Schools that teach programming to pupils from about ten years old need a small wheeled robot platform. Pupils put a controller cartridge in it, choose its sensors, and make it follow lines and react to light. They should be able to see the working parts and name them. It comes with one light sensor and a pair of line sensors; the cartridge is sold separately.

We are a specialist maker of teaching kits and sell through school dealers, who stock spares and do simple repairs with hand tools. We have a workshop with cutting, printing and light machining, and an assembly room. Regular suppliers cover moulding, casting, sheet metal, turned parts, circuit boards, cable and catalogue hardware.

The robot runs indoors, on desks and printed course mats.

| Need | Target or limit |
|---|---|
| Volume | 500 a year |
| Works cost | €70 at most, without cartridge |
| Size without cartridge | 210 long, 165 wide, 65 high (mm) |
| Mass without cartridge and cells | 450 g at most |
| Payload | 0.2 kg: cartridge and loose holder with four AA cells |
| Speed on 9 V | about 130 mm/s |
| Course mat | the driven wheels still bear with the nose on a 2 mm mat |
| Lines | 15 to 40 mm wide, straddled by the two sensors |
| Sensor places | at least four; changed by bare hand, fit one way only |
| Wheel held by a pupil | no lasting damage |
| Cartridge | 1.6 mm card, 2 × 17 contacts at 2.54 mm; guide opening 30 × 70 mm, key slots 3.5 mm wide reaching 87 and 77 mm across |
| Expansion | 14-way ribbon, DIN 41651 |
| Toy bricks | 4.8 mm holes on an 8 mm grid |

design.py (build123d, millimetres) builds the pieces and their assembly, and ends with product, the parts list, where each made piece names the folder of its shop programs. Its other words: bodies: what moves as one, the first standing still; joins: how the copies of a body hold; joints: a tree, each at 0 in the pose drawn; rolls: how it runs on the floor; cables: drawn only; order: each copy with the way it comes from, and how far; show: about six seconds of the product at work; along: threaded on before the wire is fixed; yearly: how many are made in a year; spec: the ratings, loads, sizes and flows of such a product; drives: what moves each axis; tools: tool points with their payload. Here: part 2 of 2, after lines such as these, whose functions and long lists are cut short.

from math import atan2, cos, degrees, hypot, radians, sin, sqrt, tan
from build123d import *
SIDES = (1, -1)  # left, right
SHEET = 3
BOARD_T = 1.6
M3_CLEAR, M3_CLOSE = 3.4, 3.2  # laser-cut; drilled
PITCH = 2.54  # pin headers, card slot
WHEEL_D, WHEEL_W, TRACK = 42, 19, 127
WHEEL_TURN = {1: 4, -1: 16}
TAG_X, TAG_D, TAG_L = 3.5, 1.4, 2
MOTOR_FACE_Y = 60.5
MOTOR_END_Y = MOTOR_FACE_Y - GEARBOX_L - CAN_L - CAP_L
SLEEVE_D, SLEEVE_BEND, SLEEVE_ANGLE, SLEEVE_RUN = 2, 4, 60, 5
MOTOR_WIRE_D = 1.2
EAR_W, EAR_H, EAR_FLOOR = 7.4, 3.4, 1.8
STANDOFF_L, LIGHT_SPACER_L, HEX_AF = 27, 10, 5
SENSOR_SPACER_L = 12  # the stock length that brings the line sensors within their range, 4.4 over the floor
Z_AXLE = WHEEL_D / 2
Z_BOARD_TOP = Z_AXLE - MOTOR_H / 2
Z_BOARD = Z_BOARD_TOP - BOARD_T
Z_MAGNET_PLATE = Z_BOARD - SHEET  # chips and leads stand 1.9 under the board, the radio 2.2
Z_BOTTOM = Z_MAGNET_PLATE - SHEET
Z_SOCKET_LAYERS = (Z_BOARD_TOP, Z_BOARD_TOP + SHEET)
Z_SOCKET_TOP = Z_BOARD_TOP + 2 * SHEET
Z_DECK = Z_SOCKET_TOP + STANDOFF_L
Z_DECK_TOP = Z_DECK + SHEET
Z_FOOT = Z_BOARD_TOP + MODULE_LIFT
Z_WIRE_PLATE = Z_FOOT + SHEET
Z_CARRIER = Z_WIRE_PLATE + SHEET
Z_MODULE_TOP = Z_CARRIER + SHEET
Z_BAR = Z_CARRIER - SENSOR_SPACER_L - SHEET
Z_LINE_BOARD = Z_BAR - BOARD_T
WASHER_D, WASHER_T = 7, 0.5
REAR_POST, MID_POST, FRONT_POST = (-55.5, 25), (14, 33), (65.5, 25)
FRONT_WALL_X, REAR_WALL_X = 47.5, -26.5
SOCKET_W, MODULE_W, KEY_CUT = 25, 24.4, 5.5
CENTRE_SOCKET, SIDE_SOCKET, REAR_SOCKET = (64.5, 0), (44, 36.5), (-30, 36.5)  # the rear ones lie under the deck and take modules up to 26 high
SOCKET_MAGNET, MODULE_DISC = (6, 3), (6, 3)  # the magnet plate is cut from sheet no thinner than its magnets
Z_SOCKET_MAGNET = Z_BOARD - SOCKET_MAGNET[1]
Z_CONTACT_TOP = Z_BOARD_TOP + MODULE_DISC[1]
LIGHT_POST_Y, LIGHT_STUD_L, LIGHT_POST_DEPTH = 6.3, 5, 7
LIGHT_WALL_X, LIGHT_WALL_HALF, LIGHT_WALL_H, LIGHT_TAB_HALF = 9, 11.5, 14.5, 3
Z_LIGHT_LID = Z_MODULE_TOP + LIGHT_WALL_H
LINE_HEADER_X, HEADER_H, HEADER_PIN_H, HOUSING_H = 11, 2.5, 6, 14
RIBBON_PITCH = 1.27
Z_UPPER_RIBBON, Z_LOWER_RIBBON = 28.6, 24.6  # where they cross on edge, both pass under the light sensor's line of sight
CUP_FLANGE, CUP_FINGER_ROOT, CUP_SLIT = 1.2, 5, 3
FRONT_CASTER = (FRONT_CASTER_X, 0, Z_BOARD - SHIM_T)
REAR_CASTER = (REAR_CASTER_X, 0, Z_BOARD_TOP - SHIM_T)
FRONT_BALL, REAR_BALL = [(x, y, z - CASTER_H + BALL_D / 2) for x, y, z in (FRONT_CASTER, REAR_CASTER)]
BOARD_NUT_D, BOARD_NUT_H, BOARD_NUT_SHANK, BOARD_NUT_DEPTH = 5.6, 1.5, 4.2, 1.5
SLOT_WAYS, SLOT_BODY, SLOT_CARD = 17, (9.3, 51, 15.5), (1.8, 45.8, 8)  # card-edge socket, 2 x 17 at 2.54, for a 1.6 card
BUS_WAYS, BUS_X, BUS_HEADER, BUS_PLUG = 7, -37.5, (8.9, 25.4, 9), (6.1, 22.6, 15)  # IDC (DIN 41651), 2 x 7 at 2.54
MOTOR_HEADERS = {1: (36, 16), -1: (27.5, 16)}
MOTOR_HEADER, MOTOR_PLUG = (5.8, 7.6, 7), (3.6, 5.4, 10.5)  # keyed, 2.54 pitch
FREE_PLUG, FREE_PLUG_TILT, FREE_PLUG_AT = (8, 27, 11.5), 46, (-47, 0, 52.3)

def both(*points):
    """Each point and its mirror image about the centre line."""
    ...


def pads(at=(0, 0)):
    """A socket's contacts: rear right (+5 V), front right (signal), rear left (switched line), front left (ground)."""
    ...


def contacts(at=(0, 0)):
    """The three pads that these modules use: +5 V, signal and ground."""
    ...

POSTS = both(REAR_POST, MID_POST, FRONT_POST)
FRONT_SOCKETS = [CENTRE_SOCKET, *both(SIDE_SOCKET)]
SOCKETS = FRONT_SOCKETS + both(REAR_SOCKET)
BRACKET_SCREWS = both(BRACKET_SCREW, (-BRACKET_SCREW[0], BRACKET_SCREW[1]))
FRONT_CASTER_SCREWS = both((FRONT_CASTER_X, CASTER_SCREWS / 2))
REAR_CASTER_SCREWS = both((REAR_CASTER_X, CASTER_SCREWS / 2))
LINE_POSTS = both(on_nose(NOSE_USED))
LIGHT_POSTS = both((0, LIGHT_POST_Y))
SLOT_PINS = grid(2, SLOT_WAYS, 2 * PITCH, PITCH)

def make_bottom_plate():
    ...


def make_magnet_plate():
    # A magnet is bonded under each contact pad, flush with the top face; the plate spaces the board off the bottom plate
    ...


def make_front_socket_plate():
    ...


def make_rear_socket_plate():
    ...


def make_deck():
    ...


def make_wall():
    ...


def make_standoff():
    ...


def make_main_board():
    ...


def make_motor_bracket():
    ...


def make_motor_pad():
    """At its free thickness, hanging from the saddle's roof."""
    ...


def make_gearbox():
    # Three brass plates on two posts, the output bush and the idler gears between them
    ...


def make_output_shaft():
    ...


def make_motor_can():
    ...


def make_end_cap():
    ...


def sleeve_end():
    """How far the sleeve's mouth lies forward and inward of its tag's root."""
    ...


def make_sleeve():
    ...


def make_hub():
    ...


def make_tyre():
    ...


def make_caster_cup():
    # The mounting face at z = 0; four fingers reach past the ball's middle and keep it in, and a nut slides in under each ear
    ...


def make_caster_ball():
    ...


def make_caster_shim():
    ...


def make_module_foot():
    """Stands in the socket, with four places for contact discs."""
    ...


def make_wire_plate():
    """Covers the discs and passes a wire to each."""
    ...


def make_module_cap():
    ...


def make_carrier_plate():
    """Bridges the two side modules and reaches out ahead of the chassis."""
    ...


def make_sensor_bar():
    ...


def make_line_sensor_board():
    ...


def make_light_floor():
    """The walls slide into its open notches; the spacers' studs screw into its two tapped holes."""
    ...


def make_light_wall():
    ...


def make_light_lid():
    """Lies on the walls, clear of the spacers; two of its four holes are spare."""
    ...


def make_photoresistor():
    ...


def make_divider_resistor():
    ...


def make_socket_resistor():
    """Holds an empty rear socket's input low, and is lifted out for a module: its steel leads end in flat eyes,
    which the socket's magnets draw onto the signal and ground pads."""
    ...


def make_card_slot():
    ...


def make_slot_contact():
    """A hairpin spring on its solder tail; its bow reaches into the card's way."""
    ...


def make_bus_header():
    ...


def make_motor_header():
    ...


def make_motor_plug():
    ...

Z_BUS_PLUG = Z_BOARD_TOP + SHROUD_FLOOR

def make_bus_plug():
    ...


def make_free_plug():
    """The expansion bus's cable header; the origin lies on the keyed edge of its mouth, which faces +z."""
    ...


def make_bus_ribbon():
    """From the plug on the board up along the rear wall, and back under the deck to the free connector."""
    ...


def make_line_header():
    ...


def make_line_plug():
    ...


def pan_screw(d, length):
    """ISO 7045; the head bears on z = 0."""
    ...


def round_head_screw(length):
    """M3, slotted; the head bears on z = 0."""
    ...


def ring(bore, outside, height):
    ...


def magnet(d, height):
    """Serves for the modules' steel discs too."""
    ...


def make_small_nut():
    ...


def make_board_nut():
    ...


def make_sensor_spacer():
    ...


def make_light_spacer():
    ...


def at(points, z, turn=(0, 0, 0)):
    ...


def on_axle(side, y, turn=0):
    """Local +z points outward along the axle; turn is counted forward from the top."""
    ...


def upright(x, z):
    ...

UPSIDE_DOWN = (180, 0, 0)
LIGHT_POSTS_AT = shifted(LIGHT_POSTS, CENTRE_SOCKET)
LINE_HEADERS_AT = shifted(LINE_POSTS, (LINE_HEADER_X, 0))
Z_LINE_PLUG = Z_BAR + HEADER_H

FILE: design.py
if __name__ == "__main__":
    front_plate, rear_plate, wall, standoff = make_front_socket_plate(), make_rear_socket_plate(), make_wall(), make_standoff()
    bracket, gearbox, can, end_cap, shaft = make_motor_bracket(), make_gearbox(), make_motor_can(), make_end_cap(), make_output_shaft()
    hub, tyre, sleeve, cup, ball, shim = make_hub(), make_tyre(), make_sleeve(), make_caster_cup(), make_caster_ball(), make_caster_shim()
    foot, wire_plate, cap, light_wall = make_module_foot(), make_wire_plate(), make_module_cap(), make_light_wall()
    line_board, line_header, line_plug = make_line_sensor_board(), make_line_header(), make_line_plug()
    motor_header, motor_plug, socket_resistor = make_motor_header(), make_motor_plug(), make_socket_resistor()
    sensor_spacer, light_spacer, board_nut = make_sensor_spacer(), make_light_spacer(), make_board_nut()
    slot_contact, small_nut, motor_pad = make_slot_contact(), make_small_nut(), make_motor_pad()
    socket_magnet, module_disc = magnet(*SOCKET_MAGNET), magnet(*MODULE_DISC)
    washer, spacing_washer = ring(M3_CLOSE, WASHER_D, WASHER_T), ring(M3_CLOSE, WASHER_D, BOARD_T)
    top_screw, stack_screw, lid_screw, small_screw = round_head_screw(8), pan_screw(3, 18), round_head_screw(14), pan_screw(2, 12)
    caster_nut_places = [place for screws, cup_at in ((FRONT_CASTER_SCREWS, FRONT_CASTER), (REAR_CASTER_SCREWS, REAR_CASTER))
                         for place in at(screws, cup_at[2] - CUP_FLANGE, UPSIDE_DOWN)]
    bracket_places = [Location((0, 0, Z_BOARD_TOP), (0, 0, 90 - 90 * s)) for s in SIDES]
    sleeve_places = [Location((x, s * MOTOR_END_Y, Z_AXLE), (90 + 90 * s, 0, 0)) for s in SIDES for x in (TAG_X, -TAG_X)]
    washer_places = at(POSTS, Z_DECK_TOP) + at(LINE_POSTS, Z_MODULE_TOP) + at(LIGHT_POSTS_AT, Z_LIGHT_LID + SHEET)

    assembly = Compound(children=[
        Location((0, 0, Z_BOTTOM)) * make_bottom_plate(),  # Bottom plate-1
        Location((0, 0, Z_MAGNET_PLATE)) * make_magnet_plate(),  # Magnet plate-1
        *[place * socket_magnet for socket in SOCKETS for place in at(pads(socket), Z_SOCKET_MAGNET)],  # Socket magnet
        *[place * spacing_washer for place in at(both(REAR_POST), Z_BOARD)],  # Spacing washer
        Location((0, 0, Z_BOARD)) * make_main_board(),  # Main board-1
        *[place * board_nut for place in at(both(MID_POST), Z_BOARD_TOP)],  # Board nut
        Location((0, 0, Z_BOARD_TOP)) * make_card_slot(),  # Card slot-1
        *[Location((x, y, Z_BOARD_TOP), (0, 0, 180 * (x < 0))) * slot_contact for x, y in SLOT_PINS],  # Slot contact
        Location((BUS_X, 0, Z_BOARD_TOP)) * make_bus_header(),  # Bus header-1
        *[place * motor_header for place in at(MOTOR_HEADERS.values(), Z_BOARD_TOP)],  # Motor header
        *[place * socket_resistor for place in at(both(REAR_SOCKET), Z_BOARD_TOP)],  # Socket resistor
        *[Location((0, 0, z)) * front_plate for z in Z_SOCKET_LAYERS],  # Front socket plate
        *[Location((0, 0, z)) * rear_plate for z in Z_SOCKET_LAYERS],  # Rear socket plate
        *[place * stack_screw for place in at(POSTS, Z_BOTTOM, UPSIDE_DOWN)],  # Stack screw
        *[place * standoff for place in at(POSTS, Z_SOCKET_TOP)],  # Standoff
        *[upright(x, Z_SOCKET_TOP) * wall for x in (FRONT_WALL_X, REAR_WALL_X)],  # Wall
        Location((0, 0, Z_DECK)) * make_deck(),  # Deck-1
        *[place * washer for place in washer_places],  # Washer
        *[place * Pos(0, 0, WASHER_T) * top_screw for place in washer_places[:8]],  # Top screw
        *[on_axle(s, MOTOR_FACE_Y) * gearbox for s in SIDES],  # Gearbox
        *[on_axle(s, MOTOR_FACE_Y) * can for s in SIDES],  # Motor can
        *[on_axle(s, MOTOR_FACE_Y) * end_cap for s in SIDES],  # End cap
        *[on_axle(s, MOTOR_FACE_Y, WHEEL_TURN[s]) * shaft for s in SIDES],  # Output shaft
        *[place * sleeve for place in sleeve_places],  # Sleeve
        *[place * bracket for place in bracket_places],  # Motor bracket
        *[place * motor_pad for place in bracket_places],  # Motor pad
        *[place * small_nut for place in at(BRACKET_SCREWS, Z_BOARD_TOP + EAR_FLOOR, (0, 0, 30))],  # Bracket nut
        *[place * small_screw for place in at(BRACKET_SCREWS, Z_BOTTOM, UPSIDE_DOWN)],  # Bracket screw
        *[on_axle(s, TRACK / 2, WHEEL_TURN[s]) * hub for s in SIDES],  # Hub
        *[on_axle(s, TRACK / 2, WHEEL_TURN[s] - 90) * tyre for s in SIDES],  # Tyre
        *[Location(place) * shim for place in (FRONT_CASTER, REAR_CASTER)],  # Caster shim
        Location(FRONT_CASTER) * cup,  # Front caster cup-1
        Location(REAR_CASTER) * cup,  # Rear caster cup-1
        *[Location(centre) * ball for centre in (FRONT_BALL, REAR_BALL)],  # Caster ball
        *[place * small_screw for place in at(FRONT_CASTER_SCREWS + REAR_CASTER_SCREWS, Z_SOCKET_TOP)],  # Caster screw
        *[place * small_nut for place in caster_nut_places],  # Caster nut
        *[place * motor_plug for place in at(MOTOR_HEADERS.values(), Z_BUS_PLUG)],  # Motor plug
        Location((BUS_X, 0, Z_BUS_PLUG)) * make_bus_plug(),  # Bus plug-1
        Location((0, 0, 0)) * make_bus_ribbon(),  # Bus ribbon-1
        Location(FREE_PLUG_AT, (0, -FREE_PLUG_TILT, 0)) * make_free_plug(),  # Expansion connector-1
        *[place * foot for place in at(FRONT_SOCKETS, Z_FOOT)],  # Module foot
        *[place * module_disc for socket in FRONT_SOCKETS for place in at(contacts(socket), Z_BOARD_TOP)],  # Module disc
        *[place * wire_plate for place in at(FRONT_SOCKETS, Z_WIRE_PLATE)],  # Wire plate
        Location((0, 0, Z_CARRIER)) * make_carrier_plate(),  # Carrier plate-1
        *[place * cap for place in at(both(SIDE_SOCKET), Z_MODULE_TOP)],  # Module cap
        *[place * sensor_spacer for place in at(LINE_POSTS, Z_BAR + SHEET)],  # Sensor spacer
        Location((0, 0, Z_BAR)) * make_sensor_bar(),  # Sensor bar-1
        *[place * line_board for place in at(LINE_POSTS, Z_LINE_BOARD)],  # Line sensor board
        *[place * top_screw for place in at(LINE_POSTS, Z_LINE_BOARD, UPSIDE_DOWN)],  # Sensor screw
        *[place * line_header for place in at(LINE_HEADERS_AT, Z_BAR)],  # Line header
        *[place * line_plug for place in at(LINE_HEADERS_AT, Z_LINE_PLUG)],  # Line plug
        Location((*CENTRE_SOCKET, Z_CARRIER)) * make_light_floor(),  # Light module floor-1
        *[place * light_spacer for place in at(LIGHT_POSTS_AT, Z_MODULE_TOP)],  # Light spacer
        Location((*CENTRE_SOCKET, Z_CONTACT_TOP)) * make_photoresistor(),  # Photoresistor-1
        Location((*CENTRE_SOCKET, Z_CONTACT_TOP)) * make_divider_resistor(),  # Divider resistor-1
        *[upright(CENTRE_SOCKET[0] + s * LIGHT_WALL_X, Z_MODULE_TOP) * light_wall for s in SIDES],  # Light module wall
        Location((*CENTRE_SOCKET, Z_LIGHT_LID)) * make_light_lid(),  # Light module lid-1
        *[place * Pos(0, 0, WASHER_T) * lid_screw for place in washer_places[8:]],  # Lid screw
    ])


# ---------------------------------------------------------------- product
def copies(name, count, first=1):
    return [f"{name}-{k}" for k in range(first, first + count)]


def clear_sheet(folder):
    return {"folder": folder, "material": "PETG", "finish": "clear"}


def bought(name, finish, material, grams, **more):
    return {"bought": name, "finish": finish, "material": material, "grams": grams, **more}


def m3(z0, z1, male=False):
    return {"male": male, "d": 3, "pitch": 0.5, "from": [0, 0, z0], "to": [0, 0, z1]}


def slotted_screw(length, grams):
    return bought(f"slotted round head screw M3 x {length}, GOST 17473", "zinc steel", "steel", grams, threads=[m3(0, -length, male=True)])


def put(names, way=(0, 0, 1), travel=30):
    return {"put": [names] if isinstance(names, str) else names, "from": list(way), "travel": travel}


def run(d, finish, points, first, last):
    """A wire through the points, which leaves along first and arrives along last."""
    points = [Vector(p) for p in points]
    ways = [Vector(first), *[(b - a).normalized() + (c - b).normalized() for a, b, c in zip(points, points[1:], points[2:])], Vector(last)]
    return {"d": d, "finish": finish, "through": [["frame", [round(v, 2) for v in p], [round(v, 3) for v in w.normalized()]] for p, w in zip(points, ways)]}


def motor_lead(side, tag, finish, route):
    """From a motor's front (1) or rear (-1) tag through its sleeve to the plug."""
    forward, inward = sleeve_end()
    a, (x, y) = radians(SLEEVE_ANGLE), MOTOR_HEADERS[side]
    mouth = (tag * TAG_X + forward, side * (MOTOR_END_Y - inward), Z_AXLE)
    bent = (mouth[0] - SLEEVE_RUN * sin(a), mouth[1] + side * SLEEVE_RUN * cos(a), Z_AXLE)
    plug = (x, y - tag * PITCH / 2, Z_BUS_PLUG + MOTOR_PLUG[2] - 1)
    root = (tag * TAG_X, side * (MOTOR_END_Y - TAG_L), Z_AXLE)
    wire = run(MOTOR_WIRE_D, finish, [root, bent, mouth, *route, plug], (0, -side, 0), (0, 0, -1))
    wire["through"][1][2] = wire["through"][2][2] = [round(sin(a), 3), round(-side * cos(a), 3), 0]
    return wire


def line_ribbon(side, stations):
    """Three cores from a side module's discs to its line sensor; a station is a point and the way across the ribbon."""
    rear_right, front_right, front_left = contacts((SIDE_SOCKET[0], side * SIDE_SOCKET[1]))
    x, y = LINE_HEADERS_AT[side < 0]
    cores = []
    for k, (px, py) in ((-1, front_right), (0, rear_right), (1, front_left)):
        across = side * SIDE_SOCKET[1] + k * RIBBON_PITCH
        if k:  # the outer cores lean inward through their holes
            route = [(px - 0.3, py + k * 0.5, Z_CONTACT_TOP), (px - 0.3, py - k * 0.5, Z_CARRIER), (px + 1.5, across + k * 0.4, Z_CHANNEL + 0.2)]
        else:
            route = [(px, py, Z_CONTACT_TOP), (px + 0.5, py + 0.5, Z_CARRIER), (SIDE_SOCKET[0], across - 1, Z_CHANNEL + 0.2), (SIDE_SOCKET[0] + 6.5, across, Z_CHANNEL + 0.2)]
        route += [(SIDE_SOCKET[0] + MODULE_W / 2, across, Z_CHANNEL + 0.5)]
        route += [Vector(p) + Vector(way).normalized() * k * RIBBON_PITCH for p, way in stations]
        route += [(x, y + k * PITCH, Z_LINE_PLUG + HOUSING_H - 1)]
        cores.append(run(RIBBON_PITCH - 0.07, "#a9b2bd plastic", route, (0, 0, 1), (0, 0, -1)))
    return cores


GEARMOTOR = "N20 DC gear motor 210:1, 6 V 0.36 A, 60 rpm"
WHEEL = "wheel 42 x 19 mm for 3 mm D-shaft"
CASTER = "ball caster 1/2 inch"
CARD_SLOT = "card-edge socket 2 x 17, 2.54 mm, 3 A"
BUS_CABLE = "IDC extension cable, 14-way"
BLACK, BEIGE = "black plastic", "#cfc6b8 plastic"
SLOT_CONTACTS = copies("Slot contact", len(SLOT_PINS))
FLAT, ON_EDGE = (0, 1, 0), (0, 0, 1)
BELOW = (0, 0, -1)
Z_CHANNEL = Z_CARRIER + SHEET / 2

product = {
    "name": "Robot platform",
    "yearly": 500,
    "pieces": {
        "Bottom plate": clear_sheet("bottom_plate"),
        "Magnet plate": clear_sheet("magnet_plate"),
        "Front socket plate": clear_sheet("front_socket_plate"),
        "Rear socket plate": clear_sheet("rear_socket_plate"),
        "Wall": clear_sheet("wall"),
        "Deck": clear_sheet("deck"),
        "Module foot": clear_sheet("module_foot"),
        "Wire plate": clear_sheet("wire_plate"),
        "Module cap": clear_sheet("module_cap"),
        "Carrier plate": clear_sheet("carrier_plate"),
        "Sensor bar": clear_sheet("sensor_bar"),
        "Light module floor": {**clear_sheet("light_floor"),
                               "threads": [{**m3(0, SHEET), "from": [x, y, SHEET], "to": [x, y, 0]} for x, y in LIGHT_POSTS]},
        "Light module wall": clear_sheet("light_wall"),
        "Light module lid": clear_sheet("light_lid"),
        "Standoff": {"folder": "standoff", "material": "brass C360", "finish": "brass"},
        "Motor bracket": {"folder": "motor_bracket", "material": "ABS", "finish": "clear"},
        "Main board": {"folder": "main_board", "material": "FR4", "finish": "#0d6b45 plastic"},
        "Line sensor board": {"folder": "line_sensor_board", "material": "FR4", "finish": "#0d6b45 plastic"},
        "Gearbox": bought(GEARMOTOR, "brass", "brass", 3.4),
        "Motor can": bought(GEARMOTOR, "zinc steel", "steel", 5.5),
        "End cap": bought(GEARMOTOR, BLACK, "PA6", 0.3),
        "Output shaft": bought(GEARMOTOR, "stainless steel", "steel", 0.8),
        "Motor pad": bought("self-adhesive foam strip 4 x 0.8 mm, firm", "black foam", "foam", 0.02),
        "Hub": bought(WHEEL, "white plastic", "ABS", 4),
        "Tyre": bought(WHEEL, "black rubber", "rubber", 15),
        "Front caster cup": bought(CASTER, BLACK, "ABS", 0.8),
        "Rear caster cup": bought(CASTER, BEIGE, "ABS", 0.8),
        "Caster ball": bought(CASTER, "white plastic", "acetal (POM)", 1.5),
        "Caster shim": bought("caster height shim 0.8 mm", BEIGE, "ABS", 0.15),
        "Card slot": bought(CARD_SLOT, BLACK, "PBT-GF30", 6.5),
        "Slot contact": bought(CARD_SLOT, "chrome", "phosphor bronze", 0.05),
        "Bus header": bought("box header 2 x 7, 2.54 mm", BLACK, "PBT-GF30", 2),
        "Bus plug": bought(BUS_CABLE, BLACK, "PBT-GF30", 2.3),
        "Bus ribbon": bought(BUS_CABLE, "#b9c0c9 plastic", "PVC", 1, flexible=True),
        "Expansion connector": bought(BUS_CABLE, BLACK, "PBT-GF30", 3),
        "Motor header": bought("shrouded header 2-pin, 2.54 mm, 3 A", BLACK, "PA6", 0.3),
        "Motor plug": bought("keyed crimp plug 2-pin, 2.54 mm, 3 A", BLACK, "PA6", 0.3),
        "Sleeve": bought("heat-shrink sleeve 2.4 mm", "#d8384c plastic", "PVC", 0.03, flexible=True),
        "Line header": bought("pin header 1 x 3, 2.54 mm", BLACK, "PBT-GF30", 0.2),
        "Line plug": bought("crimp plug 1 x 3, 2.54 mm", BLACK, "PA6", 0.4),
        "Photoresistor": bought("photoresistor 5 mm, 24 to 300 kilohm", "#b5562e plastic", "ceramic", 0.2),
        "Divider resistor": bought("resistor 10 kilohm 0.25 W, leaded", "#c9a06e paint", "ceramic", 0.2),
        "Socket resistor": bought("resistor 100 kilohm 0.25 W, tinned steel leads", "#c9a06e paint", "ceramic", 0.2),
        "Socket magnet": {"bought": "MAGNET 6x3"},
        "Module disc": bought("steel disc 6 x 3, nickel-plated", "chrome", "steel", 0.66),
        "Sensor spacer": bought("hex spacer M3 x 12, female", "brass", "brass", 1.5, threads=[m3(0, SENSOR_SPACER_L)]),
        "Light spacer": bought("hex spacer M3 x 10, male and female", "brass", "brass", 1.7,
                               threads=[m3(LIGHT_SPACER_L, LIGHT_SPACER_L - LIGHT_POST_DEPTH), m3(0, -LIGHT_STUD_L, male=True)]),
        "Board nut": bought("knurled broaching nut M3 for circuit boards", "zinc steel", "steel", 0.3, threads=[m3(BOARD_NUT_H, -BOARD_NUT_DEPTH)]),
        "Spacing washer": bought("polyamide washer 3.2 x 7 x 1.6", "white plastic", "PA6", 0.06),
        "Washer": {"bought": "ISO7089 M3", "finish": "stainless steel"},
        "Top screw": slotted_screw(8, 0.6),
        "Sensor screw": slotted_screw(8, 0.6),
        "Lid screw": slotted_screw(14, 0.9),
        "Stack screw": {"bought": "ISO7045 M3x18", "finish": "stainless steel"},
        "Bracket screw": {"bought": "ISO7045 M2x12"},
        "Caster screw": {"bought": "ISO7045 M2x12"},
        "Bracket nut": {"bought": "ISO4032 M2"},
        "Caster nut": {"bought": "ISO4032 M2"},
    },
    "bodies": {
        "frame": ["Bottom plate-1"],
        "left wheel": ["Output shaft-1", "Hub-1", "Tyre-1"],
        "right wheel": ["Output shaft-2", "Hub-2", "Tyre-2"],
        "front ball": ["Caster ball-1"],
        "rear ball": ["Caster ball-2"],
    },
    "joins": [
        *[[name, "Main board-1", "solder"] for name in [*SLOT_CONTACTS, "Bus header-1", *copies("Motor header", 2)]],
        *[[name, "Main board-1", "rests"] for name in copies("Socket resistor", 2)],
        *[[name, "Main board-1", "press"] for name in copies("Board nut", 2)],
        # The middle standoffs stand on bare thread. Each is run down on a forked gauge of two layers of the socket plates' sheet, which sets it
        # level with the other four, and is bonded on its screw with thread locker; this cures before the gauge is drawn and the deck goes on.
        *[[f"Standoff-{k}", f"Stack screw-{k}", "glue"] for k in (3, 4)],
        *[[f"Bracket nut-{k + 1}", f"Motor bracket-{k % 2 + 1}", "press"] for k in range(4)],
        *[[f"Motor pad-{k}", f"Motor bracket-{k}", "glue"] for k in (1, 2)],
        *[[f"Hub-{k}", f"Output shaft-{k}", "press"] for k in (1, 2)],
        *[[f"Sleeve-{k + 1}", f"End cap-{k // 2 + 1}", "crimp"] for k in range(4)],  # shrunk on by heat
        # plugs are held by the springs of their contacts, and pull off by hand
        *[[f"Motor plug-{k}", f"Motor header-{k}", "press"] for k in (1, 2)],
        ["Bus plug-1", "Bus header-1", "press"],
        *[[f"Line plug-{k}", f"Line header-{k}", "press"] for k in (1, 2)],
        *[[f"Line header-{k}", f"Line sensor board-{k}", "solder"] for k in (1, 2)],
        # the clear sheet is bonded with a light-curing adhesive for PETG
        *[[f"Module foot-{k}", f"Wire plate-{k}", "glue"] for k in (1, 2, 3)],
        # the magnets may lie either way up, since they draw steel: they are bonded with the plate's top face down on a flat steel jig
        *[[name, "Magnet plate-1", "glue"] for name in copies("Socket magnet", 20)],
        *[[f"Module disc-{k + 1}", f"Module foot-{k // 3 + 1}", "glue"] for k in range(9)],
        # each module stands on the board's pads with three discs; the magnet under each draws it down through the board with about 0.5 N
        *[[name, "Main board-1", "rests"] for name in copies("Module disc", 9)],
        *[[name, "Carrier plate-1", "glue"] for name in [*copies("Wire plate", 2, 2), *copies("Module cap", 2)]],
        ["Light module floor-1", "Wire plate-1", "glue"],
        *[[name, "Light module floor-1", "glue"] for name in copies("Light module wall", 2)],
        # The lid's screws take no torque: each is run down until its washer touches (10 N at most, 3 MPa in the lid), and is bonded
        # in its spacer with a thread locker for plastics.
        *[[f"Lid screw-{k}", f"Light spacer-{k}", "glue"] for k in (1, 2)],
        # leads and ribbon cores end in a flat eye, potted in silver epoxy in the 1 mm pocket over each disc, since soldering heat would soften the foot
        *[["Photoresistor-1", f"Module disc-{k}", "glue"] for k in (2, 3)],
        ["Divider resistor-1", "Module disc-1", "glue"],
        ["Divider resistor-1", "Photoresistor-1", "solder"],
    ],
    "joints": [
        {"name": "left wheel", "type": "hinge", "on": "frame", "moves": "left wheel", "at": [0, MOTOR_FACE_Y, Z_AXLE], "axis": [0, 1, 0]},
        {"name": "right wheel", "type": "hinge", "on": "frame", "moves": "right wheel", "at": [0, -MOTOR_FACE_Y, Z_AXLE], "axis": [0, 1, 0]},
        {"name": "front ball", "type": "ball", "on": "frame", "moves": "front ball", "at": FRONT_BALL, "axis": [0, 1, 0]},
        {"name": "rear ball", "type": "ball", "on": "frame", "moves": "rear ball", "at": REAR_BALL, "axis": [0, 1, 0]},
    ],
    "drives": [
        {"joint": "left wheel", "by": ["Gearbox-1", "Output shaft-1"], "rated": 0.05, "peak": 0.19, "speed": 360},
        {"joint": "right wheel", "by": ["Gearbox-2", "Output shaft-2"], "rated": 0.05, "peak": 0.19, "speed": 360},
    ],
    "rolls": {"along": [1, 0, 0], "wheels": [["left wheel", "Tyre-1"], ["right wheel", "Tyre-2"], ["front ball.turn", "Caster ball-1"]]},
    "tools": [{"on": "Card slot-1", "at": [0, 0, Z_BOARD_TOP + SLOT_BODY[2]], "payload_kg": 0.2}],  # the cartridge and its loose battery holder
    # Supply: the controller cartridge is a unit of its own and plugs into the card slot, where the wiring ends. There is no switch,
    #   brake, encoder or stop button: pulling the cartridge cuts +5V, and pull-downs hold both bridges off. All fuses reset themselves.
    # Rails: +5V, 0.5 A from the cartridge's USB or regulator: logic, lamps and cartridge 0.2 A; without a battery the motors too, 0.3 A stalled.
    #   VIN, 6 to 9 V, 1 A from a 9 V block or four AA cells, by the cartridge's jack, or by header J5, fuse F1 (1.1 A) and diode D4.
    #   VM, the highest of jack (diode D1), +5V (D2) and J5 (D5), through fuse F2 (0.75 A): 0.72 A with both motors stalled at 9 V.
    #   SOCKET_5V, through fuse F3 (0.2 A): the bare pads, 40 mA with these modules. BUS_5V, through fuse F4 (0.2 A): the only supply
    #   on the expansion bus. +3V3, 50 mA from U4: the radio. DRIVER_5V, 41 mA from VM through U5: the L293D's logic.
    #   Both regulators drop under 0.1 V, since on four AA cells the cartridge's +5V falls to 3.6 V at half charge.
    # After diode, fuse, bridge and cut-out a motor gives, free and stalled: from 9 V, at which the drives are rated, 60 rpm (132 mm/s) and 0.19 N m;
    #   from four AA cells 39 rpm and 0.11 N m; from USB 29 rpm and 0.08 N m.
    # Right motor: L293D bridge 1 (0.6 A), cut-out 1, header J3, orange and brown lead. Left motor: bridge 2, cut-out 2, header J4,
    #   orange and brown lead. A cut-out reads its motor's current across a resistor. After 0.5 s above the rated 0.12 A it pulls the
    #   bridge's enable input low, until the cartridge has stopped the motor for as long.
    # Line sensors: inputs A0 (left) and A4 (right), by the side modules' discs and a three-core ribbon each (signal, +5V, ground).
    #   The cores are one flat ribbon, bonded into the carrier's channel against a pull
    # Light sensor: input A3, by the centre module's discs and its own leads. Expansion bus: header J2 and the 14-way ribbon.
    "cables": [
        motor_lead(-1, -1, "#e07a35 plastic", [(9.5, -22, 21.5), (17.5, -9, 22.5), (21.5, 3, 22), (16, 8, 23.5), (8, 8, 27), (9.5, 13.5, 30), (19, 15, 34), (24, 17, 34)]),
        motor_lead(-1, 1, "#4a2c24 plastic", [(13.5, -21, 19.5), (12.5, -4, 19), (14, 8, 20.5), (9.5, 10.5, 25.5), (13.5, 12.5, 30.5), (22.5, 13.5, 32.5)]),
        motor_lead(1, 1, "#e07a35 plastic", [(16, 24.5, 22), (19.5, 27, 32), (22, 29, 42), (29, 27, 41), (35, 17, 35)]),
        motor_lead(1, -1, "#4a2c24 plastic", [(9, 23.5, 20), (16.5, 21.5, 21), (20.5, 25, 32), (23.5, 27.5, 40), (30, 26, 39), (35.5, 19.5, 34)]),
        *line_ribbon(-1, [((62, -35.5, 27.5), (-0.3, 1, 0.2)), ((71, -28.5, 28), (-0.3, 0.3, 1)), ((77.5, -17, 26.5), ON_EDGE), ((80, -7.5, 25.9), ON_EDGE),
                          ((82, 1, Z_LOWER_RIBBON), ON_EDGE), ((86.5, 4, Z_LOWER_RIBBON), ON_EDGE), ((90.5, 1, 25.3), ON_EDGE), ((93, -5.5, 28), ON_EDGE),
                          ((99, -13, 29), ON_EDGE), ((107.5, -18, 30.8), (0, 1, 1)), ((113.5, -16.7, 29.3), FLAT)]),
        *line_ribbon(1, [((62, 38, 27.5), FLAT), ((69.5, 40.5, Z_UPPER_RIBBON), (0.3, 1, 0.5)), ((77.5, 34.5, Z_UPPER_RIBBON), (0.2, 0.2, 1)),
                         *[((x, y, Z_UPPER_RIBBON), ON_EDGE) for x, y in ((80.5, 21), (80, 9), (82.3, 4), (87.5, 3.3), (95, 7))],
                         ((106, 11.5, 29.8), (-0.3, 0.5, 1)), ((113.5, 15.5, 29.3), (-0.4, 1, 0.2))]),
    ],
    # Screws that clamp a solid stack are drawn to 0.08 N m (M3) and 0.03 (M2): under 10 MPa in PETG and ABS. The light module's spacers get 0.04.
    "order": [
        {"group": "board", "steps": [
            {"put": ["Main board-1"]},
            put(copies("Board nut", 2)),
            put(["Card slot-1", *SLOT_CONTACTS]),
            put(["Bus header-1", *copies("Motor header", 2)]),
        ]},
        {"group": "magnets", "steps": [{"put": ["Magnet plate-1"]}, put(copies("Socket magnet", 20))]},
        *[{"group": f"bracket {k}", "steps": [
            {"put": [f"Motor bracket-{k}"]},
            put([f"Bracket nut-{k}", f"Bracket nut-{k + 2}"]),
            put(f"Motor pad-{k}", BELOW),
        ]} for k in (1, 2)],
        *[{"group": f"{name} motor", "steps": [
            {"put": [f"{part}-{k}" for part in ("Gearbox", "Motor can", "End cap", "Output shaft")]},
            put(copies("Sleeve", 2, 2 * k - 1), (0, -s, 0), 10),
        ]} for k, s, name in ((1, 1, "left"), (2, -1, "right"))],  # each lead is soldered on before its sleeve
        *[{"group": f"{name.lower()} caster", "steps": [
            {"put": [f"{name} caster cup-1", f"Caster ball-{k}"]},
            put(f"Caster nut-{2 * k - 1}", (0, 1, 0), 10),
            put(f"Caster nut-{2 * k}", (0, -1, 0), 10),
        ]} for k, name in ((1, "Front"), (2, "Rear"))],
        {"group": "light module", "steps": [
            {"put": ["Wire plate-1"]},
            put("Module foot-1", BELOW),
            put(copies("Module disc", 3), BELOW),
            put("Light module floor-1"),
            put(copies("Light spacer", 2)),
            put("Photoresistor-1"),
            put("Divider resistor-1"),
            put("Light module wall-1", (1, 0, 0)),
            put("Light module wall-2", (-1, 0, 0)),
            put("Light module lid-1"),
            put(copies("Washer", 2, 9)),
            put(copies("Lid screw", 2)),
        ]},
        *[{"group": f"line sensor {k}", "steps": [{"put": [f"Line sensor board-{k}"]}, put(f"Line header-{k}")]} for k in (1, 2)],
        {"group": "carrier", "steps": [
            {"put": ["Carrier plate-1"]},
            put(copies("Wire plate", 2, 2), BELOW),
            put(copies("Module foot", 2, 2), BELOW),
            put(copies("Module disc", 6, 4), BELOW),
            put(copies("Module cap", 2)),  # once the ribbons are laid in
            put(copies("Sensor spacer", 2), BELOW),
            put(copies("Washer", 2, 7)),
            put(copies("Top screw", 2, 7)),
            put("Sensor bar-1", BELOW),
            put("@line sensor 1", BELOW),
            put("@line sensor 2", BELOW),
            put(copies("Sensor screw", 2), BELOW),
            put(copies("Line plug", 2)),
        ]},
        # The four corner screws go in first. A nest holds their heads and leaves the other screws free for the driver; they pilot every layer.
        {"put": ["Bottom plate-1"]},
        put(copies("Stack screw", 2) + copies("Stack screw", 2, 5), BELOW),
        put("@magnets"),
        put(copies("Spacing washer", 2)),
        put("@board"),
        put(copies("Stack screw", 2, 3), BELOW),
        put("@left motor"),
        put("@right motor"),
        put("@bracket 1"),
        put("@bracket 2"),
        put(copies("Bracket screw", 4), BELOW),
        put(["Front socket plate-1", "Rear socket plate-1"]),
        put(["Front socket plate-2", "Rear socket plate-2"]),
        put(copies("Standoff", 6)),
        put(copies("Caster shim", 2), BELOW),
        put("@front caster", BELOW),
        put("@rear caster", BELOW),
        put(copies("Caster screw", 4)),
        put(copies("Socket resistor", 2)),
        put(copies("Motor plug", 2)),
        put(["Bus plug-1", "Bus ribbon-1", "Expansion connector-1"], travel=40),
        put(copies("Wall", 2), travel=40),
        put("Deck-1"),
        put(copies("Washer", 6)),
        put(copies("Top screw", 6)),
        put(["Hub-1", "Tyre-1"], (0, 1, 0)),
        put(["Hub-2", "Tyre-2"], (0, -1, 0)),
        put("@light module", travel=45),
        put("@carrier", travel=55),
    ],
    "show": [
        {"move": {"roll": 220}, "seconds": 2.4},
        {"move": {"roll": 190}, "seconds": 0.6},
        {"move": {"roll": 205}, "seconds": 0.6},
        {"move": {"roll": 0}, "seconds": 2.4},
    ],
    "spec": {"size": [184, 146, 55], "grams": 400, "volts": 9},
}
